**Kick-off: walking robot kit**

Our customer is a brand that sells building kits online to families with children from eight up. It wants a six-legged robot that a child builds at home, which then follows a hand or explores a room by itself, with no phone or programming. It must turn on the spot and walk off in any direction. Plan for 100,000 a year.

**Size and play**
- No taller than 180 mm, legs within a 150 mm circle, under 350 g with cells.
- 80 step cycles a minute; turns to a new heading at 30 rpm.
- Feet and belly clear an 8 mm rug edge.
- Two arms, posed by hand, hold their pose. Each hand carries a 10.5 mm pen of 10 g.
- Indoors, dry, 5 to 35 °C.

**Power**
- Four AAA cells, 6 V, which the family buys.
- EN 71-1 and EN 62115 apply. The cells may be reached only with a tool, and the cover's fastener must stay with the cover.

**Returns**
Most returns in this trade are for stripped drives, builds that went wrong and parcels that were dropped.
- A child will twist the robot and hold its legs while it runs. Nothing may strip.
- The family needs one No. 1 cross-head screwdriver. No glue, soldering or press tools.
- Look-alike pieces must be easy to tell apart, or harmless to swap.
- The packed kit survives a 1 m drop.

**Cost**
It sells at about $35, so the packed kit may cost us $11 without cells.

**Who makes it**
We are an ordinary toy maker with our own toolroom, moulding, decorating and packing. Suppliers nearby do stamping, turning, wire and springs, die casting, rubber, sheet, electronics and small motors.

## Design

**What the robot has to carry and survive**

At the 350 g limit the robot weighs 3.4 N, and three feet carry it at a time. Three loads set the drives: lifting that weight at every step, turning the body under load, and a child who twists harder than either.

**Walking any way with two motors**

1. *Two motors, not twelve servos.* Two servos a leg would give any gait, but twelve at 9 g add 108 g, and at a dollar each they would eat the $11. One motor drives all six legs; the other turns the upper body on the leg base. The robot walks the way it faces.

2. *Everything electrical sits above the waist.* Motors in the base would need leads or slip rings across a joint that turns without end. Here no wire crosses it. The price is a high centre of mass over a foot triangle whose sides pass about 27 mm from the axis at full lift, and 22 mm as the feet change over. Tipping with both arms stretched is still to be worked out; longer links would spread the feet.

3. *Two carriers in opposite phase.* Two crank gears carry eccentrics of 3 mm throw, half a turn apart. Two yokes ride on them, and each moves a three-spoked carrier round an upright circle. Each spoke slides in a lever's eye 11 mm behind the hip, so it swings and lifts the leg together. The carriers swivel on the yokes, so the stroke turns with the body while the legs stay.

4. *Throw of 3 mm.* With 23.5 mm links the foot lifts 23.5 × (sin 30.8° + sin 0.8°) = 12.4 mm. A throw of 2 mm gives 8.3 mm, and joint play would take that below the rug edge.

5. *Guide forks.* Friction would drag the carriers round with the body. Two prongs on each therefore hang into a fork that rocks and slides on a steel pin in the base. It lets the carrier circle but not turn.

6. *Parallelogram legs.* Two links, 13.5 mm apart at hip and knee, keep each leg shell upright. Both knee bars have flats and enter their hooks only with the link 40° up, which a built leg never reaches.

**Drives that slip before they strip**

7. *Walk, 120:1.* Lifting needs 3.4 N × 22.7/11 × 3 mm = 21 mN·m at the cranks, before friction. A 130-size motor gives about 0.7 mN·m, so 0.7 × 120 × 0.6 = 50 mN·m. At 80 rpm the motor turns 9,600 rpm, against 12,500 unloaded.

8. *Waist, 328:1.* The finished robot weighs 2.8 N. Its upper body's 2 N and the legs' pull of 2.8 × 22.7/11 = 5.8 N press on the waist. With grease, at a friction of 0.11, the waist drags with 7.8 N × 24.6 mm × 0.11 = 21 mN·m and the loaded carrier's swivel with up to 5.8 N × 11 mm × 0.11 = 7; the drive is rated at 50. A thin ball bearing of this size would turn more freely, but the cost aim rules it out. A greased acetal land does the work.

9. *A clutch in each train.* A fuse protects a stalled motor, but not teeth that are twisted from outside. Three springy tongues on a wheel sit in notches of its pinion and let go at an estimated 24 mN·m. After losses that is about 100 mN·m at the waist and 75 at the cranks, above both needs.

10. *Gears.* Module 0.5, and 0.8 at the waist ring, all acetal. Apart from the motor pinions and the waist ring, the gears turn on 2 mm steel pins. Crown gears turn the drive through a right angle, so both motors lie side by side in the backpack. Red, green, blue and orange wheels are easy to sort. The two idlers have one shape, so swapping them does no harm.

**Arms, cells and senses**

11. *Arms.* A stretched arm carries 0.098 N × 46.9 mm = 4.6 mN·m from a pen held at its middle, plus its own few grams. Dry O-rings in the pivots give 10 to 30 mN·m for the price of a ring.

12. *Cells in the head.* Gears and motors fill the torso, so the two-by-two holder lies in the head. The left head shell is the cover. A snap door would open without a tool, and a tapping screw would wear its hole at each change of cells. One M2.5 screw in a brass insert holds the shell, and a rubber ring keeps the screw captive.

13. *One board behind the face.* Two infrared emitters and two filtered phototransistors see hand and walls. Two H-bridges drive the motors, each through a 0.35 A resettable fuse; these and the controller aren't in the model yet. Motor leads pass a grip on the gearbox lid and rise through the neck to keyed plugs. A 90 mm loop lets the face come out, and 60 mm on the battery lead lets the holder slide out.

**How the pieces are made**

There are 50 different plastic pieces. At 100,000 kits a year all are injection moulded.
- *ABS, 24 pieces:* shells, frames and covers, mostly about 1.5 mm thick with 0.7° draft. Torso and head part at their middle seam.
- *Acetal, 20:* gears, carriers, yokes, spool, forks, swivels, waist ring and shoulder tees, because they slide or spring.
- *PA6, 4:* links and levers, which snap over the hips.
- *Polycarbonate, 2:* visor and eyes.
- *Bought:* motors, cell holder, steel pins, 2.3 mm tapping screws, cover screw and insert, O-rings, washer, silicone grease. The board is FR4 with soldered parts.

**From gearbox to antenna**

We build and run the gearbox before packing, so the family presses no steel pins. Motor pinions, insert and soldering are also done here.
1. Hang the yokes on the cranks and lower them into the gearbox. Add pins, gears, motors and side plate, then the lid with its own pin.
2. Close the torso round the chest plate and stand it on its top.
3. Add bowl and waist ring, orange gear and retainer, then swivels, spool and carriers. Grease the waist's land, spool and spokes, not the clutches.
4. Key the links into each leg shell, press on its toe, and push each leg onto spoke and swivel.
5. Add forks, lower frame, fork pins and bottom cover.
6. Screw on the neck, then the right head shell, face, cap and cells. Close the left shell and snap on the arms.

For new cells, only the antenna's screw is undone.

**Check against the brief**

- Height: met, 160 of 180 mm.
- Leg circle: met, 132 of 150 mm, with a leg level.
- Mass: met, 286 of 350 g with cells.
- Rug edge: met for the belly, which is 15 mm up at its lowest, in mid-step. Feet lift 12.4 mm before play, but only at the top of their swing; one that meets the edge early or late can catch, so this is to be tested. They pass 8 mm for only 100° of each 180° swing; if they catch, the throw must grow.
- 80 cycles a minute and 30 rpm: to be tested. Both should hold on fresh cells and will fall as they drain. At 4.8 V even an unloaded motor turns only 10,000 rpm, so both are missed. We must ask the customer how far down they should hold; that may need a faster motor.
- Any direction: provided by the endless waist. A leg that points along the path doesn't swing, so its foot scrubs; grip and travel speed are to be tested. If the ABS toes slip, they need softer soles.
- Hand following and exploring: to be tested.
- Pose and pen: friction exceeds the load on paper if the pen is held near its middle; to be tested over time. A bead in the hand's 11 mm bore grips the 10.5 mm pen. A thin pencil falls through the hand.
- Twisting and held legs: clutch torque to be tested. At a crank's dead centre a pushed leg can't slip the clutch, so spokes and levers need a strength sum.
- One screwdriver, no glue, soldering or press tools: met; every screw takes a No. 1, and we press the steel pins.
- Look-alike pieces: met. The stepped and clutch wheels are coloured, but the black links, swivels, carriers and forks come in kinds that differ only in shape, and screws, fork pins and O-rings in close sizes, so we bag them apart. Bags get emptied, so each of these ten black kinds also has its own sunk letter, 1.8 to 3.2 mm high. The O-rings are black, red or white by size, and the booklet shows screws and pins at full size. The motors' two-pole plugs and sockets are red for walking and black for the waist. The cells' plug and socket have three poles, one of them empty: a two-pole plug would fit a motor's socket, and a child could feed 6 V into its driver and overheat it.
- Cells: met in layout, with a tool and a captive screw. EN 71-1 and EN 62115 are to be tested.
- 5 to 35 °C: to be tested, chiefly grease and O-rings.
- 1 m drop: to be tested. The split pegs of elbow and wrist bend by 2.3%, which is a lot for ABS, so they should be snapped in once and left. This stays open until they get longer prongs or are moulded in acetal.
- $11: not costed. Pieces, assembly and packing must be priced before tooling. Two motors, plain bearings and shared idlers and motors serve it.

design.py (build123d, millimetres) builds the pieces and their assembly, and ends with product, the parts list, where each made piece names the folder of its shop programs. Part 1 of 3:

FILE: design.py
"""Tobbie: a six-legged walking robot kit. The upper body carries both motors and turns on the leg base."""
from bisect import bisect
from functools import cache
from itertools import accumulate
from math import acos, asin, atan2, copysign, cos, degrees, hypot, pi, radians, sin, sqrt, tan

from build123d import *


# Mouldings and fasteners. Housings have their origin on the floor, under the waist's axis.
WALL = 1.5
DRAFT = 0.7
SCREW_D, SCREW_HEAD = 2.3, 4.4  # tapping screws for a No. 1 cross driver
PILOT, SCREW_CLEAR, COUNTERBORE = 1.8, 2.5, 5.2
BOSS = 4.6
PEG, PEG_LONG, GRIP = 2.4, 2.9, 0.08  # locating pegs, and how much smaller their sockets are
RUN, CLOSE = 0.2, 0.1  # play where one moulding turns in another, and in the bearings and guides that set the gait
LEAD_IN = 0.3
LUG = 1.6  # thickness of a forked lug under a screw's head
PIN, PIN_BORE, PIN_SEAT, PIN_REST, KNURL = 2.0, 2.1, 1.98, 2.04, 2  # steel pins: running, pressed, laid in, and the upright ones' knurled length
# Gears, eccentrics, yokes, spool, spokes, forks and the waist ring's land and collar are greased with the kit's silicone grease; clutches and arm pivots stay dry.

# Legs
LEG_ANGLES = [-90 + 60 * k for k in range(6)]  # even legs stand, odd legs are lifted
HIP_R, HIP_Z, LINK_GAP = 29, 54, 13.5
LINK, LINK_HIGH, BAR = 23.5, 5.4, 3.0
HIP_FORK, KNEE_FORK, FORK_DEEP, UPPER_FORK_DEEP = 6.5, 5.4, 4.7, 10
THROW, TAIL, DROOP = 3, 11, 15  # crank throw, lever behind the hip, slope of the links at mid-stroke
STROKE = degrees(asin(THROW / TAIL))
KNEE_Z = HIP_Z - LINK * sin(radians(DROOP + STROKE))  # upper knee of a standing leg
SHELL_LEAN = 20  # the windows and clips of a leg shell look up by this angle
SHELL_RIDGE = [(-12, 49), (-3, 51.1), (2.5, 50.2), (7, 47.3), (10.2, 42.6), (12.5, 36), (13.5, 28), (13.3, 19), (12, 10.5), (9.4, 4), (4.5, -3)]  # out from the knee, up from the toe
SHELL_BACK = [(-2.5, 54), (-3.3, 48.3), (-7.6, 46.5), (-9.4, 44.7), (-9.7, 41.9), (-3.3, 15), (-0.7, 4.4)]
SHELL_SIDE = [(-13, 9.9), (14, 9.5), (44, 4.6)]  # half widths down the leg
SHELL_CROWN = 16  # radius across the face
TOE, TOE_R = (4.5, 5.5), 5.5
GROOVE_AT, TOE_PEG_AT, TOE_NOTCH_AT, HEEL = 26.4, 31.5, 37.6, 16.5
WINDOW = 5
SPINDLE, FOOT_PIN, SWIVEL_BACK, TRUNNION = 4.2, 2.8, 2.7, 0.8
BAYONET = (1.2, 2.85)  # width and reach of the lug that keeps a hanging swivel up
KEY_ANGLE, KEY_FLATS = 20, 1.8  # flats on a link's knee bar: it goes into the shell at an angle that the leg never reaches

# Base
RING_R, RING_Z = 34.2, (64.2, 70)
BAND_R, BAND_Z = 32.7, (60.3, 64.9)
PETAL_R, PETAL_Z, LEG_OPENING = (32, 27.6), 45.3, 17.4
HIP_BOSS_Z = (57.3, 63)
POST_R, POST_D, POST_FOOT = 25.2, 4.2, 34.3
POST_ANGLES = [a + 30 for a in LEG_ANGLES]
RING_SCREW_R, RING_SCREW_ANGLES, RING_FLANGE = 29.3, (0, 120, 240), 66.3
LAND_R = (23.5, 25.65)  # the upper body rides here, clear of the teeth
FRAME_Z, FRAME_SEAT = (27, 33.5), 33
FRAME_BEVEL = (9, 28)  # a bridge's ends rise from this far beside the hip, at this angle
DISH_R, DISH_Z, DISH_WALL, COVER_PEG_R = 16, 21, 1.4, 20
RETAINER_R, RETAINER_Z, GUIDE_LOW = 24.2, (62.5, 64), 60.2

# Carriers and their guide forks
SPOKE, CARRIER_T = 3.4, 2.9
SPOKE_REACH = HIP_R - SWIVEL_BACK - RUN - THROW  # at the end of its stroke a spoke still reaches 2.1 past the throat of the lever's eye
SPOOL_R, SPOOL_FLANGE_R, SPOOL_HALF = 10.2, 11.9, 2.65
SPOOL_SCREWS, SPOOL_PILOT = [(-3.9, -5.5), (-3.9, 5.5)], 5.4
PIVOT, PIVOT_COLLAR, LOWER_HUB = 4.4, 2.9, (-4.5, 2.5)
STEM = (0.6, 1.8)  # the lower yoke's stem: its inner face and half its width
PRONG, FORK_Z, FORK_EYE_Z, FORK_HUB_R = 2.2, 25.2, 34.7, 1.9
LONG_FORK, SHORT_FORK = (14.5, 2, 9.8, 29), (6.6, -7.5, 7.7, 25)  # x and y of the prongs, half the length of the hub, length of the pin

# Gears, module 0.5
MODULE, WAIST_MODULE, SHIFT, MESH_PLAY = 0.5, 0.8, 0.3, 0.05
PINION_Z, WHEEL_Z, GREEN_Z, BLUE_Z, RED_Z, CRANK_TEETH, ORANGE_Z, RING_TEETH = 10, 32, 14, 28, 12, 44, 11, 55
CROWN_R, PINION_R = MODULE * WHEEL_Z / 2, MODULE * PINION_Z / 2
STAGE = CROWN_R + PINION_R + MESH_PLAY
MOTOR_X, MOTOR_Z, PINION_BORE = 16, 82.5, 1.96
MOTOR_D, MOTOR_FLATS, MOTOR_LONG, MOTOR_BOSS = 20.1, 15.1, 25, 6.1  # 130 frame
MOTOR_BACK = {1: 12.7, -1: 15.5}  # waist on the left, walk on the right: from the crown's pin to the motor's face
SHAFT_END, PINION_LONG = 9, 6  # both pinions are pressed flush with the shaft's end
CROWN_DEEP, CROWN_FLOAT = 0.42, 0.04  # how far a crown's teeth reach past the pinion's pitch line, and how far it can back away
CROWN_END, IDLER_END, GREEN_END, RED_END = 2.9, 6.1, 9.9, 20.8  # how far each gear reaches past the motor's axis
CROWN_PIN = (MOTOR_X, 4.3)
OUTPUT_R = WAIST_MODULE * (RING_TEETH - ORANGE_Z) / 2
OUTPUT_ANGLE = atan2(CROWN_PIN[1], CROWN_PIN[0]) - acos((OUTPUT_R ** 2 + hypot(*CROWN_PIN) ** 2 - STAGE ** 2) / (2 * OUTPUT_R * hypot(*CROWN_PIN)))
OUTPUT_PIN = (OUTPUT_R * cos(OUTPUT_ANGLE), OUTPUT_R * sin(OUTPUT_ANGLE))
BLUE_AT = 73
CRANK_SPREAD = radians(9 * 360 / (RED_Z + CRANK_TEETH))  # whole teeth, so that both cranks run in step
CRANK_STAGE = MODULE * (RED_Z + CRANK_TEETH) / 2 + MESH_PLAY
CRANK_Y, CRANK_Z = CRANK_STAGE * sin(CRANK_SPREAD), MOTOR_Z - CRANK_STAGE * cos(CRANK_SPREAD)
ECCENTRIC_R, YOKE_X, CRANK_WIDE = 5, (1.6, 4.4), 3
CHEEK = YOKE_X[1] + CLOSE  # the gearbox's cheeks and the retainer's lips keep the yokes upright
YOKE_RIB = 2.2 - SPOOL_SCREWS[0][0]  # the upper yoke's bosses and guide ribs reach this far
WALK_RATIO = (WHEEL_Z / PINION_Z) ** 3 * CRANK_TEETH / RED_Z
WAIST_RATIO = (WHEEL_Z / PINION_Z) ** 3 * BLUE_Z / GREEN_Z * RING_TEETH / ORANGE_Z

# Slip clutches, one in each train: three tongues of a wheel lie in the notches of its pinion and let go at 24 mN m, under the 42 of a stalled motor on tired cells
CLUTCH_R, NOTCH, CLUTCH_WEB, TONGUE = 3, 0.4, 1.1, (2.4, 0.7, 7.3)  # the hub and its notches' depth; a tongue's width, thickness and length
TONGUES = 3

# Gearbox
DECK_R, DECK_Z, DECK_RIM = 26.9, (67, 68.5), 70.1
LID_Z = (90.1, 91.5)
DECK_SCREWS = [(x, y) for x in (-8.3, 8.3) for y in (-16.7, 16.7)]
LID_SCREWS = [DECK_SCREWS[0], DECK_SCREWS[2], (-9, 11.6)]
MOTOR_FACES = {1: CROWN_PIN[1] + MOTOR_BACK[1], -1: MOTOR_BACK[-1]}
SADDLE_Y, BED_UNDER = 29.6, [(31, 72.5), (45, 76.4)]  # the motors' bed reaches into the backpack and follows its floor
CRANK_PIN, WALK_PIN, IDLER_PIN = 12, 30, 15
WALK_SEAT, IDLER_SEAT, IDLER_EAR = 6.6, -7.3, -9.8  # floors of the level pins' seats, and the face round the second
SIDE_SCREW, SIDE_PEG = (-4, 71), (5, 71)
LEAD_GRIP = (5.4, 7.5, 1.7)  # x, y and width of the slots in which the lid pinches the motors' leads

# Torso
TORSO_R, TORSO_Z = 28.6, (69.2, 99.7)  # its rim passes 1 over the ring's screws
CHEST = [(66, -29.1, 30.5), (102, -23.2, 50)]  # height, front, radius across
PACK = [(13.5, 70.4), (31, 70.4), (47, 74.8), (47, 99.7), (13.5, 99.7)]
PACK_SCREW, PACK_JOINT = (25.5, 94.4), 6
TORSO_PEGS = [(-23.6, 84), (43.4, 96)]
PLATE_Z, PLATE_W = 88, (14.8, 20.8)
TORSO_TIE = (1.5, 2.6, 8.4)  # a lip on each half's seam, which the neck holds shut: its width, and from y to y
SHOULDER, STUB_D, STUB_END, STUB_ROOT = (37.3, -2, 95.3), 7.3, 33.4, 25.4

ARM_POSE = {1: (2, 44, 86, -18), -1: (71, 63, 70, 23)}
TURN_RANGE, LIFT_RANGE, ELBOW_RANGE = 92, (-8, 64), 100
DISC_R, DISC_AT, DISC_RIM, DISC_TOP = 11.4, 3, -5, 5.8
CLIP_Y, UPPER_ARM, FOREARM, ELBOW_D = 5.3, 19.5, 17.3, 7.6
CLAW_R, CLAW_BORE, CLAW_T = 9.7, 11, 8.8
ARM_PEG, ARM_BARB = 4, 4.8  # the split pegs of shoulder, elbow and wrist
CORD, SQUEEZED, RING_ROOM = 1, 0.8, 1.3  # dry O-rings give each pivot 10 to 30 mN m of friction
BAR_CORD, BAR_SQUEEZED = 1.2, 0.9

# Head: rows of y, half width, bottom, top, half length of the flat; behind the last row it is a dome
HEAD_ROWS = [(-43, 37.7, 99.8, 148.2, 13.5), (-33.5, 37.6, 99.8, 149.5, 13), (-24, 37.3, 99.8, 152.1, 10.5), (-14.5, 36.7, 99.8, 155.6, 6.6), (-5, 35.9, 99.8, 158.5, 3), (4.5, 35, 99.8, 159.7, 1)]
HEAD_BACK, HEAD_FULL = 38, 2.25
RIM_Y, RIM_LEAN, LIP = -36.6, 10, 1.6
FACE = (34.6, 102.4, 144.4, 13.6)  # the hood's opening
FACE_Z = (FACE[1] + FACE[2]) / 2
VISOR_APEX, VISOR_R, VISOR_T = (-34.5, 132), 240, 1.4
PLATE_Y = (-28, -26.6)
EYE_X, EYE_Z, EYE, EYE_STAND, EYE_RIB = 16, 126, (14.8, 20.6), 1.6, 1.8
SENSOR_X, SENSOR_Z = (-18.3, -8.9, 8.9, 18.3), 108.5
TAB_Z, TAB_W, TAB_Y = (136, 143.4), (8.4, 10.4), -36
BUTTON_Z, BUTTON_FLANGE = 139.5, VISOR_APEX[0] + VISOR_T + 0.5
CAP_R, CAP_AT, CAP_TILT, CAP_RISE, CAP_SLOT_ANGLE = 14.5, (0, 0, 156.4), 6.5, 3.5, 133
EAR, EAR_R, EAR_X, DOME_R, DOME_X = (-4, 122.7), 16, 39.4, 12, 45.2
EAR_WEB, EAR_ROOT, DOME_NECK = (37.2, 38.3), 29, 3
EAR_PEGS = [(x, EAR[0] + y, EAR[1] + 5) for x, y in ((36.6, -7), (35.4, 7))]  # just outside the head's surface
ANTENNA_ANGLE, ANTENNA_LONG, ANTENNA_SCREW, ANTENNA_SEAT, ANTENNA_PAD = 43, 35.5, 20, 35.3, 29
# The left shell is the battery cover. The antenna's screw holds it: an M2.5 in a brass insert, kept captive by a rubber ring on its shank
COVER_SCREW, INSERT, KEEPER = (2.5, 30, 5), (3.5, 4), 0.8  # thread, length and head; the insert's size; the ring's cord
COVER_JOINT = 10  # the right shell's pillar reaches this far past the seam
HEAD_PEGS, HEAD_RIBS, HOLDER_RIBS = [(-17.5, 150.9), (22.5, 153.3), (36.7, 117.5)], (-5, 9), (-14, 4)
HEAD_SCREW, FACE_SCREW, CAP_SCREW = (-8, 3, 113.3), (0, -22.8, 146), (0, -10.5, -8.6)  # they tie neck, face and cap to the right shell
NECK_R, NECK_Y, NECK_FLANGE, NECK_FLAT = 19, 2, (107.8, 109.2), 20
SOUND_SLOTS = (23.8, 26.4, 29)  # behind the neck
NECK_SCREWS, NECK_HOLE = [(0, -11), (0, 12)], (0, -2.5)

# Electrics
BOARD, BOARD_T, BOARD_Y, BOARD_Z = (58, 40, 14), 1.6, -18, 124.5  # width, height, corner radius; its back, its middle
BOARD_SCREWS = [(-24.5, -9.5), (24.5, -9.5)]
SOCKETS = {"battery": (-12, -9.5), "walk": (-3.5, -9.5), "waist": (4, -9.5)}  # JST PH, 2 mm pitch
POLES = {"battery": 3, "walk": 2, "waist": 2}  # the cells' plug doesn't fit a motor's socket
HOLDER, HOLDER_AT, CELL_PITCH = (52, 24.5, 24), (0, -4.4, 130.5), 11.5  # four AAA cells, two by two; it lies on its side
SWITCH_H, SWITCH_TRAVEL, BUTTON_STROKE = 5, 0.25, 0.55

X, Y, Z = Vector(1, 0, 0), Vector(0, 1, 0), Vector(0, 0, 1)
ON_FLOOR = (Align.CENTER, Align.CENTER, Align.MIN)
CUT, KEEP = Mode.SUBTRACT, Mode.INTERSECT


# ---------------------------------------------------------------- shapes that many pieces use

def polar(r, angle):
    return r * cos(radians(angle)), r * sin(radians(angle))


def post(at, way, d, length, draft=DRAFT):
    """A round boss, peg or core pin, d across at its start; it narrows by the draft."""
    plane, tip = Plane(at, z_dir=way), d / 2 - length * tan(radians(draft))
    return Solid.make_cone(d / 2, tip, length, plane) if draft else Solid.make_cylinder(d / 2, length, plane)


def pilot(at, way, deep):
    """The core hole of a tapping screw."""
    return post(at, way, PILOT + 0.1, deep, 0.55)


def peg(at, way, d=PEG):
    """A straight peg with a lead-in."""
    return turned([(0, 0), (d / 2, 0), (d / 2, PEG_LONG - 0.4), (d / 2 - 0.3, PEG_LONG), (0, PEG_LONG)], Plane(at, z_dir=way))


def peg_socket(at, way, deep, d=PEG):
    """A hexagonal socket, whose flats yield to a round peg and grip it."""
    corners = [polar((d - GRIP) / sqrt(3), 60 * k) for k in range(6)]
    return Plane(at, z_dir=way).location * Solid.extrude(Face(Wire.make_polygon(corners)), (0, 0, deep))


def peg_hole(at, way, d=PEG, deep=8):
    """A peg's socket; a tapered pin cores the boss behind it."""
    return peg_socket(at, way, PEG_LONG + 0.2, d) + post(at, way, d - 0.45, deep)


def rib(x0, x1, y0, y1, z0, z1, along="z", draft=DRAFT):
    """A block that narrows by the draft from the first to the second figure of the axis named."""
    spans, k = [(x0, x1), (y0, y1), (z0, z1)], "xyz".index(along)
    (a0, a1), (b0, b1) = (sorted(spans[(k + i) % 3]) for i in (1, 2))
    ends = []
    for level, less in zip(spans[k], (0, abs(spans[k][1] - spans[k][0]) * tan(radians(draft)))):
        corners = [(level, a0 + less, b0 + less), (level, a1 - less, b0 + less), (level, a1 - less, b1 - less), (level, a0 + less, b1 - less)]
        ends.append(Wire.make_polygon([[c[(i - k) % 3] for i in range(3)] for c in corners]))
    return Solid.make_loft(ends, ruled=True)


def block(x0, x1, y0, y1, z0, z1):
    return Solid.make_box(abs(x1 - x0), abs(y1 - y0), abs(z1 - z0), Plane((min(x0, x1), min(y0, y1), min(z0, z1))))


def turned(points, plane=Plane.XY):
    """A solid of revolution about the plane's z axis from (radius, height) corners."""
    return plane.location * Solid.revolve(Face(Wire.make_polygon([(r, 0, z) for r, z in points])), 360, Axis.Z)


def pin_hole(at, way, d, deep):
    """A pin's or peg's straight seat, with a lead-in."""
    return turned([(0, 0), (d / 2 + LEAD_IN, 0), (d / 2, LEAD_IN), (d / 2, deep), (0, deep)], Plane(at, z_dir=way))


def forked_lug(at, way, root, wide=5.8):
    """A lug beside a screw that lies along x. It grows that way from its root, so far behind the screw, and its slot opens at the tip."""
    more = root * tan(radians(DRAFT))
    lug = rib(-more, LUG + more, -wide / 2 - more, wide / 2 + more, -root, 2.6)
    slot = post((-1, 0, 0), X, SCREW_CLEAR, LUG + 2, 0) + rib(-1, LUG + 1, -SCREW_CLEAR / 2, SCREW_CLEAR / 2, 0, 3, draft=-DRAFT)
    return Plane(at, x_dir=X, z_dir=way).location * (lug - slot)


LETTERS = {  # straight strokes, each from x, y to x, y
    "C": [(1, 1.5, -1, 1.5), (-1, 1.5, -1, -1.5), (-1, -1.5, 1, -1.5)],
    "E": [(-1, -1.5, -1, 1.5), (-1, 1.5, 1, 1.5), (-1, 0, 1, 0), (-1, -1.5, 1, -1.5)],
    "F": [(-1, -1.5, -1, 1.5), (-1, 1.5, 1, 1.5), (-1, 0, 1, 0)],
    "H": [(-1, -1.5, -1, 1.5), (1, -1.5, 1, 1.5), (-1, 0, 1, 0)],
    "K": [(-1, -1.5, -1, 1.5), (-0.8, 0, 1, 1.5), (-0.8, 0, 1, -1.5)],
    "L": [(-1, -1.5, -1, 1.5), (-1, -1.5, 1, -1.5)],
    "P": [(-1, -1.5, -1, 1.5), (-1, 1.5, 1, 1.5), (1, 1.5, 1, 0), (-1, 0, 1, 0)],
    "T": [(-1, 1.5, 1, 1.5), (0, -1.5, 0, 1.5)],
    "U": [(-1, -1.5, -1, 1.5), (-1, -1.5, 1, -1.5), (1, -1.5, 1, 1.5)],
    "X": [(-1, -1.5, 1, 1.5), (-1, 1.5, 1, -1.5)],
}


def letter(name, plane, high=3.2):
    """The strokes of a letter, sunk 0.3 into a face whose plane looks out. It tells look-alike pieces apart."""
    unit, strokes = high / 3.6, []
    for x0, y0, x1, y1 in LETTERS[name]:
        start, run, w = Vector(x0, y0) * unit, Vector(x1 - x0, y1 - y0) * unit, 0.3 * unit
        strokes.append(plane.location * Plane(start, x_dir=run).location * block(-w, run.length + w, -w, w, -0.3, 1))
    return strokes


def both_sides(half):
    """The corners of a symmetric outline, from those with positive y."""
    return [*half, *[(x, -y) for x, y in reversed(half) if y]]


def teeth(count, shift, module=MODULE, tip=None, root=1.2, backlash=0.06):
    """An involute gear's face, 20 degrees, with a tooth on +x. Pinions have shortened tips."""
    r, angle = module * count / 2, radians(20)
    tip = tip or (0.8 if shift > 0 else 1.0)
    base, top, foot = r * cos(angle), r + module * (tip + shift), r - module * (root - shift)
    pitch_half = (module * (pi / 2 + 2 * shift * tan(angle)) - backlash) / (2 * r) + tan(angle) - angle

    def flank(radius, k, side):
        roll = acos(min(base / radius, 1))
        return polar(radius, degrees(2 * pi * k / count + side * (pitch_half - tan(roll) + roll)))

    low, edges = max(base, foot), []
    for k in range(count):
        for side in (-1, 1):
            edges.append(Edge.make_three_point_arc(*(flank(radius, k, side) for radius in (low, (low + top) / 2, top))))
            if foot < low:
                edges.append(Edge.make_line(flank(foot, k, side), flank(low, k, side)))
        edges += [Edge.make_line(flank(top, k, -1), flank(top, k, 1)), Edge.make_line(flank(foot, k, 1), flank(foot, k + 1, -1))]
    return Face(Wire.combine(edges)[0])


def toothed(count, shift, z0, z1, **form):
    return Solid.extrude(Pos(0, 0, z0) * teeth(count, shift, **form), (0, 0, z1 - z0))


# ---------------------------------------------------------------- legs

def leaning(out, up):
    """A point of the leg's side view in the shell's own axes: x runs down the leg, z out through the windows."""
    a, up = radians(SHELL_LEAN), up - KNEE_Z
    return out * sin(a) - up * cos(a), out * cos(a) + up * sin(a)


KNEES = [leaning(0, KNEE_Z), leaning(0, KNEE_Z - LINK_GAP)]


@cache
def shell_crown(depth):
    """All that lies behind the leg's crowned face, so far under its surface."""
    ridge = Edge.make_spline([(x, 0, z) for x, z in (leaning(*p) for p in SHELL_RIDGE)])
    sections = []
    for y in (-11, 0, 11):
        sink = depth + y * y / (2 * SHELL_CROWN)
        points = [ridge @ (k / 16) + (ridge % (k / 16)).cross(-Y) * sink + Y * y for k in range(17)]
        first, last = Vector(points[0].X, y, -25), Vector(points[-1].X, y, -25)
        sections.append(Wire([Edge.make_spline(points, parameters=list(range(17))), Edge.make_line(points[-1], last), Edge.make_line(last, first), Edge.make_line(first, points[0])]))
    return Solid.make_loft(sections)


def shell_sides(depth, levels=((-17, 0.2), (13, -0.35))):
    """All that lies between the leg's cheeks, which close toward the toe and carry the draft."""
    sections = []
    for z, more in levels:
        left, right = ([(x, side * (w + more - depth), z) for x, w in SHELL_SIDE] for side in (1, -1))
        sections.append(Wire([Edge.make_three_point_arc(*left), Edge.make_line(left[2], right[2]), Edge.make_three_point_arc(*right[::-1]), Edge.make_line(right[0], left[0])]))
    return Solid.make_loft(sections, ruled=True)


@cache
def shell_body(depth):
    return shell_crown(depth) & shell_sides(depth)


def toe_point(angle, r):
    out, up = polar(r, angle)
    return leaning(TOE[0] + out, TOE[1] + up)


HOOK_TOP, THROAT = 4, (KEY_FLATS + CLOSE) / 2


def clip_window(x, z):
    """The steel that comes in through a window and forms the barbs of the clip below it."""
    mouth = (BAR + RUN) / 2
    hook = [(mouth - 0.02, -0.5), (1.3, -1), (THROAT, -1.3)]
    outline = [(x - 3.2, z + 16), (x - 2.75, z + HOOK_TOP), (x - mouth, z + HOOK_TOP), *[(x - a, z + b) for a, b in hook], *[(x + a, z + b) for a, b in hook[::-1]], (x + mouth, z + 2), (x + mouth + 0.3, z + 16)]
    prism = Solid.extrude(Face(Wire.make_polygon([(a, -4, b) for a, b in outline])), (0, 8, 0))
    return prism & rib(x - 5, x + 5, -WINDOW / 2, WINDOW / 2, z - 2, z + 16, draft=-0.6)


def shell_side_view():
    """The edge of the open back, and the cheeks' round ends."""
    back, rim = [leaning(*p) for p in SHELL_BACK], TOE_R - 1.1
    with BuildSketch(Plane.XZ) as view:
        with BuildLine():
            Polyline(leaning(20, 60), *back[:3])
            ThreePointArc(*back[2:5])
            Spline(back[4], back[5], toe_point(197, rim))
            ThreePointArc(toe_point(197, rim), toe_point(260, rim), toe_point(320, rim))
            Polyline(toe_point(320, rim), leaning(20, 12), leaning(20, 60))
        make_face()
    return view.sketch


def make_leg_shell():
    side_view = shell_side_view()
    with BuildPart() as shell:
        add(shell_body(0))
        extrude(side_view, amount=12, both=True, mode=KEEP)
        add(shell_body(WALL), mode=CUT)
        groove = rib(GROOVE_AT - 0.8, GROOVE_AT + 0.8, -14, 14, -15, 8, draft=-1.8)
        strip = rib(-14, KNEES[1][0], -WINDOW / 2 + 0.1, WINDOW / 2 - 0.1, -2, 13, draft=0)
        add([groove - shell_body(0.55), strip - shell_crown(0.3)], mode=CUT)
        with BuildSketch(Plane.XY.offset(-12)):  # notch for the toe
            with Locations((TOE_NOTCH_AT + 4, 0)):
                Rectangle(10, 16)
            with Locations((TOE_NOTCH_AT - 9, 0)):
                Circle(9.6, mode=CUT)
        add(extrude(amount=14, mode=Mode.PRIVATE) & shell_sides(WALL), mode=CUT)
        for x, z in KNEES:  # three walls behind each window carry two hooks for the link's bar
            seat = z + LINK_HIGH / 2 + 0.1
            walls = rib(x - 2.7, x + 2.7, -3.7, 3.7, seat, 12, draft=-2) - rib(x - 6, x, -WINDOW / 2, WINDOW / 2, z + HOOK_TOP, 13, draft=0.6)
            add(walls & shell_crown(WALL / 2))
            add(rib(x - 2.7, x + 2.7, -WINDOW / 2 + 0.1, WINDOW / 2 - 0.1, seat, z - 2.4, draft=0.6))
            add(clip_window(x, z), mode=CUT)
            with BuildSketch(Plane.XZ):  # throat and lead-in
                with Locations((x, z)):
                    Polygon((-THROAT, -1), (-THROAT, -2), (-THROAT - 0.5, -2.5), (THROAT + 0.5, -2.5), (THROAT, -2), (THROAT, -1), align=None)
            extrude(amount=3, both=True, mode=CUT)
        add(post((TOE_PEG_AT, 0, -10.6), Z, PEG, 3, 0))  # peg for the toe
        add(post((TOE_PEG_AT, 0, -7.6), Z, PEG, 11, -1) & shell_crown(WALL / 2))
    return shell.part


TOE_PARTING = toe_point(270 + SHELL_LEAN, TOE_R)[1]


def toe_body(less):
    """The toe's crowned sole, from under the lower link round the tip."""
    sections = []
    for y in (-8, 0, 8):
        sink = less + y * y / 24
        r, heel = TOE_R - sink, leaning(-6.1 + less + y * y / 80, 25)
        corners = [heel, toe_point(200, r), toe_point(275, r), toe_point(355, r), (heel[0], toe_point(355, r)[1])]
        a, b, c, d, e = ((x, y, z) for x, z in corners)
        sections.append(Wire([Edge.make_line(a, b), Edge.make_three_point_arc(b, c, d), Edge.make_line(d, e), Edge.make_line(e, a)]))
    return Solid.make_loft(sections)


def make_toe():
    cheeks = ((TOE_PARTING - 7, -0.15), (TOE_PARTING, 0), (TOE_PARTING + 7, -0.15))
    with BuildPart() as toe:
        add(toe_body(0) & shell_sides(WALL + 0.05, cheeks))
        add(rib(HEEL, 50, -12, 12, TOE_PARTING + 7, TOE_PARTING - 7), mode=KEEP)
        with BuildSketch(Plane.XY.offset(TOE_PARTING)):  # only the tip rises into the shell's notch
            with Locations((TOE_NOTCH_AT - 9, 0)):
                Circle(9.7)
                Rectangle(20, 18, align=(Align.MAX, Align.CENTER))
        extrude(amount=8, taper=-1, mode=CUT)
        room = toe_body(1.3) & shell_sides(WALL + 1.25, cheeks[:2] + ((TOE_PARTING + 1, 0.02),))
        add(room & rib(HEEL + 1.3, TOE_NOTCH_AT - 0.2, -9, 9, 0, -20), mode=CUT)
        add(post((TOE_PEG_AT, 0, -7.6), -Z, 4.4, 6, -DRAFT) & toe_body(0.6))
        add(peg_socket((TOE_PEG_AT, 0, -7.6), -Z, 3.5), mode=CUT)
    return toe.part


UPPER_PLAN = [(-3, 5.3), (8, 5.3), (15, 4.2), (LINK + 3, 4.2)]
LOWER_PLAN = [(-3, 5.3), (8, 5.3), (14, 6.8), (19, 6.8), (22, 4.2), (LINK + 3, 4.2)]
TAIL_PLANE = Plane.XY.rotated((0, -DROOP, 0))


def lever_eye():
    """A cone in which the carrier's spoke slides and leans."""
    throat = SPOKE / 2 + 0.15
    return TAIL_PLANE.location * turned([(0, -0.1), (throat - 0.04, -0.1), (throat + 0.63, 2), (0, 2)], Plane((-TAIL, 0, 0), z_dir=-X))


def link_eyes():
    """The holes in which a plain upper link takes its swivel's trunnions."""
    return [post((0, side * (HIP_FORK / 2 - 0.1), 0), side * Y, BAR + CLOSE, 4, 0) for side in (1, -1)]


def link(plan, lever, mark):
    """A forked link from the hip (the origin) to a keyed bar at the knee. A lever goes on behind the hip to an eye."""
    half, upper = LINK_HIGH / 2, plan is UPPER_PLAN
    deep, open_side = UPPER_FORK_DEEP if upper else FORK_DEEP, 1 if lever and not upper else -1
    with BuildPart() as part:
        with BuildSketch():
            Polygon(*both_sides(plan[::-1]), align=None)
            with Locations((deep - 8, 0)):
                Rectangle(16, HIP_FORK, mode=CUT)
            with Locations((LINK - FORK_DEEP + 5, 0)):
                Rectangle(10, KNEE_FORK, mode=CUT)
            if upper and not lever:  # the prongs' tips ride up on the trunnions
                Polygon(*both_sides([(-1.7, HIP_FORK / 2), (-3.1, HIP_FORK / 2 + 0.9)]), align=None, mode=CUT)
        extrude(amount=half, both=True, taper=1)
        with BuildSketch(Plane.XZ):
            with Locations((LINK / 2, 0)):
                SlotCenterToCenter(LINK, LINK_HIGH)
        extrude(amount=8, both=True, mode=KEEP)
        with BuildSketch(Plane.XY.offset(open_side * half)):  # a lower lever is hollow from above, the others from below
            root = [(deep + 1.3, 3.4)] if upper else [(8, 3.9), (deep + 1.3, 3.9)]
            Polygon(*both_sides([(LINK - FORK_DEEP - 1.3, plan[2][1] - 1.4), (plan[2][0], plan[2][1] - 1.4), *root]), align=None)
        extrude(amount=open_side * (1.3 - LINK_HIGH), taper=1, mode=CUT)
        if lever:
            with BuildSketch(TAIL_PLANE):
                Polygon(*both_sides([(0, 5.25), (2.7 - TAIL, 4.7), (-TAIL - 1.3, 3.6)]), align=None)
                Polygon(*both_sides([(1, HIP_FORK / 2 + 0.05), (2.7 - TAIL, HIP_FORK / 2 + 0.05), (-TAIL, 2.6)]), align=None, mode=CUT)
            extrude(amount=half - 0.05, both=True, taper=1)
            add(lever_eye(), mode=CUT)
        bar = post((0, -3.6, 0), Y, BAR, 7.2, 0)
        add(Pos(LINK, 0, 0) * (bar & Rot(0, KEY_ANGLE, 0) * block(-2, 2, -4, 4, -KEY_FLATS / 2, KEY_FLATS / 2)))
        if upper and not lever:
            add(link_eyes(), mode=CUT)
        else:
            add(bar)
        add(letter(mark, Plane(((UPPER_FORK_DEEP + LINK - FORK_DEEP) / 2, 0, -open_side * half), x_dir=X, z_dir=-open_side * Z)), mode=CUT)  # on the closed side
    return part.part


def make_upper_link():
    return link(UPPER_PLAN, False, "E")


def make_upper_lever():
    return link(UPPER_PLAN, True, "H")


def make_lower_link():
    return link(LOWER_PLAN, False, "K")


def make_lower_lever():
    return link(LOWER_PLAN, True, "P")


def swivel(standing):
    """The hip's upright; the origin is the upper hip. A standing one has a foot pin and two notches for the links' bars.
    A hanging one is solid down to its lever's notch, and runs in both the bowl and the waist ring"""
    shoulder, head = HIP_BOSS_Z[0] - HIP_Z - 0.1, HIP_BOSS_Z[1] - HIP_Z + 0.1
    foot, top = FRAME_Z[1] - HIP_Z + 0.1, head if standing else RING_FLANGE - HIP_Z + 0.4
    end = [(0, foot - 3), (FOOT_PIN / 2 - 0.4, foot - 3), (FOOT_PIN / 2, foot - 2.6), (FOOT_PIN / 2, foot), (POST_D / 2, foot)] if standing else [(0, -LINK_GAP - 2), (POST_D / 2, -LINK_GAP - 2)]
    notches = [(0, 0), (0, -LINK_GAP)] if standing else [(0, -LINK_GAP)]
    half = HIP_FORK / 2 - 0.15
    with BuildPart() as part:
        add(turned([*end, (POST_D / 2, shoulder - 1), (2.7, shoulder - 1), (2.7, shoulder), (SPINDLE / 2, shoulder), (SPINDLE / 2, top - LEAD_IN), (SPINDLE / 2 - LEAD_IN, top), (0, top)]))
        with BuildSketch(Plane.XZ):
            with Locations(*notches):
                Circle(3.15)
            with Locations((4.3, 0)):
                Rectangle(4, 40, mode=CUT)
            with Locations((-SWIVEL_BACK - 2, notches[0][1])):  # the flat behind the lever's notch leaves room for the spoke's tip
                Rectangle(4, 8, mode=CUT)
            if not standing:
                Circle(2.4)
        extrude(amount=half, both=True, taper=1)
        with BuildSketch(Plane.XZ):
            with Locations(*notches):
                Circle((BAR + CLOSE) / 2)
                Polygon((0, -1.2), (1.5, -1.2), (2.9, -1.9), (2.9, 1.9), (1.5, 1.2), (0, 1.2), align=None)
        extrude(amount=4, both=True, mode=CUT)
        if not standing:
            tip = HIP_FORK / 2 + TRUNNION + LEAD_IN
            add([turned([(0, 0), (BAR / 2, 0), (BAR / 2, tip - LEAD_IN), (BAR / 2 - LEAD_IN, tip), (0, tip)], Plane((0, 0, 0), z_dir=side * Y)) for side in (1, -1)])
            add(rib(-BAYONET[0] / 2, BAYONET[0] / 2, 1, BAYONET[1], head, head + 1.3, "y"))
        add(letter("T" if standing else "U", Plane((0, 0.1 - POST_D / 2, -LINK_GAP / 2), x_dir=X, z_dir=-Y), 2.4), mode=CUT)
    return part.part


def make_standing_swivel():
    return swivel(True)


def make_hanging_swivel():
    return swivel(False)


# ---------------------------------------------------------------- base

def bowl_room(depth):
    """The inside of the band and of the petals, so far under their outer face."""
    return turned([(0, PETAL_Z - 1), (PETAL_R[1] - depth - 0.3, PETAL_Z - 1), (PETAL_R[0] - depth, BAND_Z[0]), (BAND_R - depth - 0.2, BAND_Z[0] + 2.3), (BAND_R - depth - 0.1, BAND_Z[1] + 1), (0, BAND_Z[1] + 1)])


def leg_opening(top):
    """The gap between two petals, along +x."""
    half = LEG_OPENING / 2
    with BuildPart() as gap:
        with BuildSketch(Plane.YZ.offset(22)) as outline:
            Polygon((-half - 4, 40), (half + 4, 40), (half + 4, PETAL_Z), (half + 0.15, PETAL_Z), (half - 0.1, top), (-half + 0.1, top), (-half - 0.15, PETAL_Z), (-half - 4, PETAL_Z), align=None)
            fillet([v for v in outline.vertices() if abs(abs(v.X) - half - 0.15) < 0.01], 1.6)
        extrude(amount=13)
    return gap.part


def make_bowl():
    with BuildPart() as bowl:
        add(turned([(0, PETAL_Z), (PETAL_R[1], PETAL_Z), (PETAL_R[0], BAND_Z[0]), (BAND_R - 0.1, BAND_Z[0]), (BAND_R, BAND_Z[1]), (0, BAND_Z[1])]))
        add(bowl_room(WALL), mode=CUT)
        with PolarLocations(0, 6, LEG_ANGLES[0]):
            add(leg_opening(BAND_Z[0]), mode=CUT)
            add(block(HIP_R - 3.2, BAND_R, -LEG_OPENING / 2 + 0.2, LEG_OPENING / 2 - 0.2, BAND_Z[0], BAND_Z[0] + WALL) & post((0, 0, 50), Z, 2 * BAND_R - 1.2, 20, 0))
            add(post((HIP_R, 0, BAND_Z[0] + 0.5), -Z, 6.3, BAND_Z[0] + 0.5 - HIP_BOSS_Z[0]))
            add(post((HIP_R, 0, BAND_Z[0] + 0.5), Z, 6.3, HIP_BOSS_Z[1] - BAND_Z[0] - 0.5))
        with PolarLocations(0, 3, LEG_ANGLES[1]):  # a backed keyway passes each hanging swivel's lug
            way, backed = (BAYONET[0] + RUN) / 2, RETAINER_Z[0] - 0.3
            add([rib(HIP_R - 4, HIP_R - 2, -1.8, 1.8, BAND_Z[0], z) for z in (HIP_BOSS_Z[0], backed)])
            add([block(HIP_R - reach, HIP_R, -way, way, z, 64) for reach, z in ((BAYONET[1] + CLOSE, 57), (4, backed))], mode=CUT)
        with PolarLocations(HIP_R, 6, LEG_ANGLES[0]):  # each bore is close at its mouth and opens upward
            add([pin_hole((0, 0, HIP_BOSS_Z[0]), Z, SPINDLE + CLOSE, BAND_Z[0] - HIP_BOSS_Z[0]), post((0, 0, BAND_Z[0]), Z, SPINDLE + CLOSE, 6, -2)], mode=CUT)
        with PolarLocations(0, 6, POST_ANGLES[0]):  # posts down to the lower frame
            add(turned([(0, POST_FOOT), (POST_D / 2 - 0.05, POST_FOOT), (POST_D / 2 + 0.1, PETAL_Z + 0.3), (POST_D / 2, 52), (0, 52)], Plane((POST_R, 0, 0))))
            add(rib(POST_R + 1, 31, -0.8, 0.8, PETAL_Z + 1, 52) & bowl_room(WALL / 2))
            add([pilot((POST_R, 0, POST_FOOT), Z, 9), post((POST_R, 0, 52), -Z, 2, 7.2)], mode=CUT)
        for angle in RING_SCREW_ANGLES:
            at = (*polar(RING_SCREW_R, angle), BAND_Z[1])
            add(post(at, -Z, BOSS - 0.3, 17, -DRAFT) & bowl_room(WALL / 2))
            add(pilot(at, -Z, 7.3), mode=CUT)
    return bowl.part


def make_waist_ring():
    """Acetal under the ABS deck, with a groove for the grease in its land. Under 7 N it drags with 25 mN m, the spool's share included."""
    low, top = RING_Z
    collar, land, groove = RETAINER_R + 0.15, DECK_Z[0] - 0.05, sum(LAND_R) / 2
    with BuildPart() as ring:
        with BuildSketch(Plane.XZ):
            Polygon((20, low), (collar, low), (collar, RETAINER_Z[0] + 0.4), (collar + 0.3, RETAINER_Z[0]), (collar + 1.3, RETAINER_Z[0]), (collar + 1.3, BAND_Z[1]),
                    (BAND_R + 0.1, BAND_Z[1]), (BAND_R + 0.2, low), (RING_R, low), (RING_R - 0.1, top), (RING_R - 1.3, top), (RING_R - 1.4, RING_FLANGE),
                    (LAND_R[1], RING_FLANGE), (LAND_R[1], land), (groove + 0.35, land), (groove, land - 0.3), (groove - 0.35, land), (LAND_R[0], land), (LAND_R[0] - 0.2, land - 0.3), (20, land - 0.3), align=None)
        revolve(axis=Axis.Z)
        add(toothed(RING_TEETH, SHIFT, low - 1, top, module=WAIST_MODULE, tip=1.1, root=0.8, backlash=-0.12), mode=CUT)
        with Locations(*[(*polar(RING_SCREW_R, a), top) for a in RING_SCREW_ANGLES]):
            Hole(SCREW_CLEAR / 2)
        with PolarLocations(HIP_R, 3, LEG_ANGLES[1]):  # upper bearings of the hanging swivels
            add(pin_hole((0, 0, BAND_Z[1]), Z, SPINDLE + CLOSE, 2), mode=CUT)
    return ring.part


def dish_room(depth):
    return turned([(0, DISH_Z + depth), (DISH_R - 2.4 - depth / 2, DISH_Z + depth), (DISH_R - 0.05 - depth, DISH_Z + 2.3 + depth / 2), (DISH_R - depth, FORK_Z), (0, FORK_Z)])


def fork_saddles(z0, z1):
    """Lugs inside the dish's wall, round the ends of the forks' pins; they narrow from z0 to z1"""
    lugs = [rib(side * (hub + THROW + RUN), side * DISH_R, y - 2.2, y + 2.2, z0, z1) for _, y, hub, _ in (LONG_FORK, SHORT_FORK) for side in (1, -1)]
    return [lug & post((0, 0, DISH_Z), Z, 2 * DISH_R - DISH_WALL, 9, 0) for lug in lugs]


def frame_bevels(lift=0):
    """All that lies under the rising ends of the bridge whose hip is on +x."""
    start, angle = FRAME_BEVEL
    corners = [(start, FRAME_Z[0] - 1), (start, FRAME_Z[0] + lift), (start + 8, FRAME_Z[0] + lift + 8 * tan(radians(angle))), (start + 8, FRAME_Z[0] - 1)]
    return [Solid.extrude(Face(Wire.make_polygon([(17, side * y, z) for y, z in corners])), (15, 0, 0)) for side in (1, -1)]


def make_lower_frame():
    low, top = FRAME_Z
    ends = [Vector(*polar(POST_R, a)) for a in (-30, 30)]
    with BuildPart() as bridge:  # from post to post, under a standing swivel
        for less, floor, mode in ((0, low, Mode.ADD), (1.3, low + 1.8, CUT)):
            for end in ends:
                run = Vector(HIP_R, 0) - end
                add(Plane(end, x_dir=run).location * rib(0, run.length, less - 2.8, 2.8 - less, floor, top, draft=-DRAFT if less else DRAFT), mode=mode)
        add(post((HIP_R, 0, low), Z, 6, top - low))
        add(post((HIP_R, 0, top), -Z, FOOT_PIN + RUN + 0.1, 4.5, 0.55), mode=CUT)
        for end in ends:
            with Locations(end):
                add(turned([(0, low), (3.8, low), (3.7, FRAME_SEAT + 0.6), (3.2, FRAME_SEAT + 0.6), (3.2, POST_FOOT + 1.2), (0, POST_FOOT + 1.2)]))
                add(turned([(0, low), (COUNTERBORE / 2 + 0.05, low), (COUNTERBORE / 2 - 0.15, FRAME_SEAT - 0.4), (SCREW_HEAD / 2, FRAME_SEAT), (SCREW_CLEAR / 2, FRAME_SEAT), (SCREW_CLEAR / 2, POST_FOOT),
                            (POST_D / 2 + 0.05, POST_FOOT), (POST_D / 2 + 0.3, POST_FOOT + 1.2), (0, POST_FOOT + 1.2)]), mode=CUT)
        add(frame_bevels(), mode=CUT)
        add(rib(DISH_R - 1, HIP_R - 2, -2.3, 2.3, low, low + 1.8))  # a web to the rim, with the socket for the cover's peg
        add(post((COVER_PEG_R, 0, low), Z, BOSS + 0.1, 3.2))
        add(peg_socket((COVER_PEG_R, 0, low), Z, 4), mode=CUT)
    with BuildPart() as frame:
        inner = DISH_R - DISH_WALL
        add(turned([(inner + 0.02, FORK_Z), (DISH_R - 0.02, FORK_Z), (DISH_R, low), (DISH_R - 0.03, low + 2), (inner + 0.03, low + 2), (inner, low)]))  # the dish's upper rim
        add(fork_saddles(low + 0.3, FORK_Z))
        add(rib(-20, 20, LONG_FORK[1] - 4.5, LONG_FORK[1] + 4.5, low + 0.3, low + 3, draft=-20), mode=CUT)  # the upper carrier's prongs dip here
        with PolarLocations(0, 3, LEG_ANGLES[0]):
            add(bridge.part)
        add([post((-DISH_R, y, FORK_Z), X, PIN_REST, 2 * DISH_R, 0) for _, y, _, _ in (LONG_FORK, SHORT_FORK)], mode=CUT)
    return frame.part


def make_bottom_cover():
    """The dish with its three pointed arms. It closes the seats of the forks' pins."""
    low = FRAME_Z[0]
    with BuildPart() as arm:
        with BuildSketch(Plane.XY.offset(low)) as plan:
            Polygon(*both_sides([(HIP_R + 2.6, 2.2), (13, 5.6)]), align=None)
            fillet(plan.vertices().group_by(Axis.X)[-1], 1.8)
        extrude(amount=-4, taper=1)
        with BuildSketch(Plane.XZ):
            Polygon((12, 20), (33, 20), (33, low - 0.8), (12, low - 4.1), align=None)
        extrude(amount=7, both=True, mode=CUT)
        add(post((0, 0, FORK_Z), Z, 2 * DISH_R + RUN, 3, -1), mode=CUT)
        add(peg((COVER_PEG_R, 0, low), Z))
    with BuildPart() as cover:
        add(dish_room(0))
        with PolarLocations(0, 3, LEG_ANGLES[0]):
            add(arm.part)
        add(dish_room(DISH_WALL), mode=CUT)
        add([lug & dish_room(DISH_WALL / 2) for lug in fork_saddles(DISH_Z + 1, FORK_Z)])
        add([post((-long / 2 - 0.1, y, FORK_Z), X, PIN_REST, long + 0.2, 0) for _, y, _, long in (LONG_FORK, SHORT_FORK)], mode=CUT)
    return cover.part


def make_retainer():
    low, top = RETAINER_Z
    with BuildPart() as disc:
        add(turned([(0, low), (RETAINER_R, low), (RETAINER_R, top - 0.3), (RETAINER_R - 0.3, top), (0, top)]))
        with Locations(*DECK_SCREWS):  # cups that take the gearbox's feet
            add(post((0, 0, top), Z, BOSS + 1.6, 0.8, 10) & post((0, 0, top), Z, 9, 1, 0))
            add([post((0, 0, top), Z, BOSS - 0.1, 1, -15), post((0, 0, low), Z, SCREW_CLEAR, 3, 0)], mode=CUT)
        add(turned([(21.3, top), (26, top), (26, top + 2), (21.3, top + 2)]), mode=CUT)
        add(post((*OUTPUT_PIN, low), -Z, BOSS, 1.4))
        add(turned([(0, top - 2.1), (PIN / 2 + 0.02, top - 2.1), (PIN / 2 + 0.02, top - 0.4), (PIN / 2 + 0.4, top), (0, top)], Plane(OUTPUT_PIN)), mode=CUT)
        with PolarLocations(POST_R, 6, POST_ANGLES[0]):  # notches that pass the bowl's posts
            add(post((0, 0, low), Z, POST_D + 0.7, 3, 0), mode=CUT)
        left, right = CHEEK, -YOKE_RIB - CLOSE
        add([rib(x, x + way * WALL, -7.5, 7.5, low, GUIDE_LOW) for x, way in ((left, 1), (right, -1))])  # two lips guide the yokes
        with BuildSketch(Plane.XY.offset(low)):  # the yokes pass here
            with Locations(((left + right) / 2, 0)):
                RectangleRounded(left - right, 23, 1)
            RectangleRounded(5, 33, 1)
        extrude(amount=3, mode=CUT)
        add(rib(right, left, -10, 10, top - LEAD_IN, top + 0.1, draft=-45), mode=CUT)
    return disc.part


# ---------------------------------------------------------------- walking mechanism

def carrier_spokes(first, root):
    with BuildPart() as spokes:
        with PolarLocations(0, 3, first):
            add(turned([(0, root), (SPOKE / 2, root), (SPOKE / 2, SPOKE_REACH - 0.3), (SPOKE / 2 - 0.3, SPOKE_REACH), (0, SPOKE_REACH)], Plane.YZ))
    return spokes.solids()


def prongs(fork, level):
    """Two prongs that hang from the carrier at that level and slide in its fork's jaws. They have their size where the jaws stand at mid-stroke."""
    jaws = FORK_EYE_Z - level
    tip, root = jaws - THROW - 1, -CARRIER_T / 2
    low, high = (PRONG / 2 + (z - jaws) * tan(radians(DRAFT)) for z in (tip + LEAD_IN, root))
    return [turned([(0, tip), (low - LEAD_IN, tip), (low, tip + LEAD_IN), (high, root), (0, root)], Plane((side * fork[0], fork[1], 0))) for side in (1, -1)]


def make_upper_carrier():
    x, y, *_ = LONG_FORK
    with BuildPart() as carrier:
        with BuildSketch():
            Circle(SPOOL_R + 3)
            with Locations((1.5 - x, y), (x - 1.5, y)):
                SlotCenterToCenter(3, 2.9)
            Circle(SPOOL_R + CLOSE, mode=CUT)
        extrude(amount=CARRIER_T / 2, both=True)
        add(carrier_spokes(LEG_ANGLES[0], SPOOL_FLANGE_R + 0.25))
        add(prongs(LONG_FORK, HIP_Z))
        add(letter("C", Plane((x, y, CARRIER_T / 2)), 1.8), mode=CUT)  # over a prong
    return carrier.part


def make_lower_carrier():
    x, y, *_ = SHORT_FORK
    low, top = LOWER_HUB
    with BuildPart() as carrier:
        with BuildSketch():
            Circle(4)
            with PolarLocations(0, 3, LEG_ANGLES[1]):  # the spokes widen toward the hub
                Polygon(*both_sides([(10, 1), (2, 3.2)]), align=None)
            for side in (-1, 1):
                with Locations((side * x, y + 1.5)):
                    SlotCenterToCenter(3, 3.2, rotation=90)
        extrude(amount=CARRIER_T / 2, both=True)
        add([post((0, 0, 0), -Z, 7.9, -low), post((0, 0, 0), Z, 6.9, top)])
        add(carrier_spokes(LEG_ANGLES[1], 4.2))
        with PolarLocations(0, 3, LEG_ANGLES[1]):  # a gusset under each spoke
            add(Solid.extrude(Face(Wire.make_polygon([(3, -0.7, 0), (7, -0.7, 0), (7, -0.7, -1.4), (3, -0.7, -4.2)])), (0, 1.4, 0)))
        add(prongs(SHORT_FORK, HIP_Z - LINK_GAP))
        add(letter("L", Plane((x, y, CARRIER_T / 2)), 1.8), mode=CUT)  # over a prong
        add(pin_hole((0, 0, top), -Z, PIVOT + CLOSE, top - low), mode=CUT)
    return carrier.part


def fork_notch(x):
    """The room between two jaws, narrowest in the middle, so that the fork may lean on the prong. It opens toward +x."""
    high, throat = FORK_EYE_Z - FORK_Z, (PRONG + RUN) / 2
    corners = both_sides([(high - 1.2, throat + 0.45), (high, throat), (high + 1.2, throat + 0.45)])
    return Solid.extrude(Face(Wire.make_polygon([(x - throat, y, z) for z, y in corners])), (6, 0, 0))

def guide_fork(mark, x, _, hub, __):
    """It rocks and slides on a steel pin in the dish, and its jaws keep a carrier from turning. The prongs push it at 0.6 hub lengths or less, so it can't jam."""
    high, floor = FORK_EYE_Z - FORK_Z, x - (PRONG + RUN) / 2
    foot = min(hub, floor)
    with BuildPart() as fork:
        with BuildSketch(Plane.XZ):
            Polygon((foot - 3.6, 0), (foot, 0), (foot, high - 5.5), (floor, high - 2), (floor, high), (floor - 1.5, high), (foot - 3.2, high - 5), align=None)
        extrude(amount=1.2, both=True, taper=DRAFT)
        add([rib(floor - 1.5, x + 1, 0, side * 2.5, high - 0.8, high + 0.8, "y") for side in (1, -1)])
        add(fork_notch(x), mode=CUT)
        mirror(about=Plane.YZ)
        add(post((-hub, 0, 0), X, 2 * FORK_HUB_R, 2 * hub, 0))
        add([pin_hole((side * hub, 0, 0), -side * X, PIN_BORE, hub) for side in (1, -1)], mode=CUT)
        add(letter(mark, Plane((foot - 1.7, -1.2, 3), x_dir=X, z_dir=-Y), 1.8), mode=CUT)
    return fork.part


def make_long_fork():
    return guide_fork("F", *LONG_FORK)


def make_short_fork():
    return guide_fork("X", *SHORT_FORK)


def make_spool_half():
    with BuildPart() as half:
        step = CARRIER_T / 2 + 0.1
        add(turned([(0, 0), (SPOOL_R - 0.2, 0), (SPOOL_R, 0.3), (SPOOL_R, step), (SPOOL_FLANGE_R, step), (SPOOL_FLANGE_R, SPOOL_HALF), (0, SPOOL_HALF)]))
        with BuildSketch():  # the lower yoke's stem travels in the slot; its foot goes in through the notch, which the upper yoke's tenon then fills
            with Locations(((STEM[0] + YOKE_X[1]) / 2, 0)):
                RectangleRounded(YOKE_X[1] - STEM[0] + 2 * CLOSE, 4 * THROW + 2 * STEM[1] + 0.7, 0.3)
            Rectangle(2 * (PIVOT_COLLAR + CLOSE), 2 * (PIVOT_COLLAR + CLOSE))
            with Locations(*SPOOL_SCREWS):
                Circle(SCREW_CLEAR / 2)
        extrude(amount=SPOOL_HALF, mode=CUT)
    return half.part


def yoke_plate(x0, stem):
    """Two eyes for the eccentrics, a bridge between them and the stem's outline below."""
    with BuildPart() as plate:
        with BuildSketch(Plane.YZ.offset(x0)):
            with Locations((-CRANK_Y, 0), (CRANK_Y, 0)):
                Circle(ECCENTRIC_R + WALL)
            Polygon(*[(-y, z) for y, z in stem], *stem[::-1], align=None)
            with Locations((-CRANK_Y, 0), (CRANK_Y, 0)):
                Circle(ECCENTRIC_R + RUN / 2, mode=CUT)
        extrude(amount=YOKE_X[1] - YOKE_X[0])
    return plate.part


SPOOL_TOP = HIP_Z + SPOOL_HALF - CRANK_Z  # below a yoke's eyes
PIVOT_TOP = HIP_Z - LINK_GAP + LOWER_HUB[1] + 0.1 - CRANK_Z
PIVOT_END = HIP_Z - LINK_GAP + LOWER_HUB[0] - 0.1 - CRANK_Z
TENON_END = SPOOL_TOP - 2 * SPOOL_HALF


def make_upper_yoke():
    with BuildPart() as yoke:
        add(yoke_plate(-YOKE_X[1], [(CRANK_Y, 0.2), (CRANK_Y, -5.5), (6.5, -9), (6.5, SPOOL_TOP)]))
        with Locations(*SPOOL_SCREWS):
            add(post((0, 0, SPOOL_TOP), Z, 4.4, 6.4, 0))
            add(pilot((0, 0, SPOOL_TOP), Z, SPOOL_PILOT), mode=CUT)
        add([rib(-YOKE_X[1], -YOKE_RIB, y - 0.7, y + 0.7, SPOOL_TOP, SPOOL_TOP + 9, "x") for y in (-1.7, 1.7)])  # they run on the retainer's lip
        with BuildSketch(Plane.YZ.offset(-PIVOT_COLLAR)):  # the tenon locates both spool halves and closes the slot's wall
            w = PIVOT_COLLAR + CLOSE / 2
            Polygon((-w, SPOOL_TOP + 2.5), (-w, TENON_END + 0.5), (0.5 - w, TENON_END), (w - 0.5, TENON_END), (w, TENON_END + 0.5), (w, SPOOL_TOP + 2.5), align=None)
        extrude(amount=PIVOT_COLLAR + STEM[0] - CLOSE, taper=DRAFT)
    return yoke.part


def make_lower_yoke():
    (inner, half), outer = STEM, YOKE_X[1]
    with BuildPart() as yoke:
        add(yoke_plate(YOKE_X[0], [(CRANK_Y, 0.2), (CRANK_Y, -5.5), (5.5, -9), (half, SPOOL_TOP + 3)]))
        with BuildSketch(Plane.XY.offset(PIVOT_TOP)):  # the stem's bevels ride over the tenon's seams
            Polygon(*both_sides([(outer, half), (inner + 0.4, half), (inner, half - 0.7)]), align=None)
        extrude(amount=SPOOL_TOP + 5 - PIVOT_TOP)
        add(turned([(0, PIVOT_END), (PIVOT / 2 - 0.3, PIVOT_END), (PIVOT / 2, PIVOT_END + 0.3), (PIVOT / 2, PIVOT_TOP), (PIVOT_COLLAR, PIVOT_TOP), (PIVOT_COLLAR, PIVOT_TOP + 1.2), (0, PIVOT_TOP + 1.2)]))
        add(pilot((0, 0, PIVOT_END), Z, 6.2), mode=CUT)
    return yoke.part


# ---------------------------------------------------------------- gears

def gear_bore(top, d=PIN_BORE, bottom=0):
    """With a lead-in at each end."""
    r = d / 2
    return turned([(0, bottom), (r + 0.2, bottom), (r, bottom + LEAD_IN), (r, top - LEAD_IN), (r + 0.2, top), (0, top)])


def make_motor_pinion():
    with BuildPart() as pinion:
        add(toothed(PINION_Z, SHIFT, 0, PINION_LONG, root=1.35))
        add(gear_bore(PINION_LONG, PINION_BORE), mode=CUT)
    return pinion.part


CROWN_DISC = CROWN_END + PINION_R + 0.8
CROWN_LONG = CROWN_DISC + 2.2
CROWN_BACK = CROWN_LONG - CROWN_END + CROWN_FLOAT  # from the motor's axis to the face that takes the crown's thrust


def make_crown_gear():
    tip = CROWN_END + PINION_R - CROWN_DEEP
    inner, outer = ([(r, -w0, CROWN_DISC + 0.1), (r, -w1, tip + up), (r, w1, tip + up), (r, w0, CROWN_DISC + 0.1)] for r, w0, w1, up in ((CROWN_R - 0.3, 0.5, 0.11, 0), (CROWN_R + 0.8, 0.66, 0.1, 0.25)))
    with BuildPart() as gear:
        add(toothed(PINION_Z, SHIFT, 0, 2.7))
        add(turned([(0, 2.7), (3.1, 2.7), (3.15, CROWN_DISC), (CROWN_R + 0.9, CROWN_DISC), (CROWN_R + 0.9, CROWN_DISC + 1.4), (2.2, CROWN_DISC + 1.4), (2, CROWN_LONG), (0, CROWN_LONG)]))
        with PolarLocations(0, WHEEL_Z):
            add(Solid.make_loft([Wire.make_polygon(inner), Wire.make_polygon(outer)], ruled=True))
        add(gear_bore(CROWN_LONG), mode=CUT)
    return gear.part


def stepped_gear(pinion, length, hub):
    """A pinion with a wheel 2 wide on top of it."""
    with BuildPart() as gear:
        add([toothed(pinion, SHIFT, 0, length), toothed(WHEEL_Z, -SHIFT, length, length + 2), post((0, 0, length + 2), Z, 4, hub, 0)])
        add(gear_bore(length + 2 + hub), mode=CUT)
    return gear.part


def make_idler_gear():
    return stepped_gear(PINION_Z, IDLER_END - 2.5, 0.5)


def make_green_gear():
    return stepped_gear(GREEN_Z, GREEN_END - 5.7, 0.7)


def tongue_section(more):
    """A leaf with a nose that points to the axis; its flanks slope by 45 degrees."""
    (wide, thick, _), face, nose = TONGUE, CLUTCH_R + 0.1 - more, CLUTCH_R - NOTCH + 0.05 - more
    return both_sides([(face + thick + 2 * more, wide / 2 + more), (face, wide / 2 + more), (face, 0.62), (nose, 0.17)])


def clutch_wheel(count, high, hub=0):
    """A wheel that is hollow from below; the tongues hang from its web."""
    root = high - CLUTCH_WEB
    ends = [Wire.make_polygon([(x, y, z) for x, y in tongue_section(more)]) for z, more in ((root, 0.075), (root - TONGUE[2], 0))]
    with BuildPart() as gear:
        add(toothed(count, -SHIFT, 0, high))
        add(post((0, 0, 0), Z, 10, root) - post((0, 0, 0), Z, 3.6, root, -DRAFT), mode=CUT)
        with PolarLocations(0, TONGUES):
            add(Solid.make_loft(ends, ruled=True))
        if hub:
            add(post((0, 0, high), Z, 4, hub, 0))
        add(gear_bore(high + hub), mode=CUT)
    return gear.part


def clutch_hub(start, wheel_at, wheel_high):
    """The notched hub that the tongues' tips grip, and a sleeve up to the wheel."""
    top, floor = wheel_at + wheel_high - CLUTCH_WEB - TONGUE[2] + 1.2, CLUTCH_R - NOTCH
    with BuildPart() as hub:
        with BuildSketch(Plane.XY.offset(start)):
            Circle(CLUTCH_R)
            with PolarLocations(0, 2 * TONGUES):
                Polygon(*both_sides([(floor + 1, 1.17), (floor, 0.17)]), align=None, mode=CUT)
        extrude(amount=top - start)
        add(post((0, 0, top), Z, 4, wheel_at - top - 0.05))
    return hub.part


RED_WHEEL, RED_HIGH, RED_HUB, PINION_HUB = RED_END - 5.7, 2.1, 0.65, 8.5  # the hub keeps the red wheel 0.45 from the motor's pinion
BLUE_HIGH, ORANGE_HIGH = MOTOR_Z - IDLER_END - BLUE_AT - 0.1, 3.5


def make_red_gear():
    return clutch_wheel(WHEEL_Z, RED_HIGH, RED_HUB)


def make_crank_pinion():
    start = RED_END - MOTOR_X - CHEEK
    with BuildPart() as gear:
        add([post((0, 0, 3.1), -Z, 4, 3.1 - start), toothed(RED_Z, SHIFT, 3.1, 6.5), post((0, 0, 6.5), Z, 7.2, PINION_HUB - 6.5, -DRAFT)])
        add(clutch_hub(PINION_HUB, RED_WHEEL, RED_HIGH))
        r, long = PIN_BORE / 2, RED_WHEEL - 0.05
        add(turned([(0, start), (r + 0.25, start), (r + 0.05, start + LEAD_IN), (r, long / 2 - 2.9), (r, long / 2 + 2.9), (r + 0.05, long), (0, long)]), mode=CUT)  # the bore opens toward both ends
    return gear.part


def make_blue_gear():
    return clutch_wheel(BLUE_Z, BLUE_HIGH)
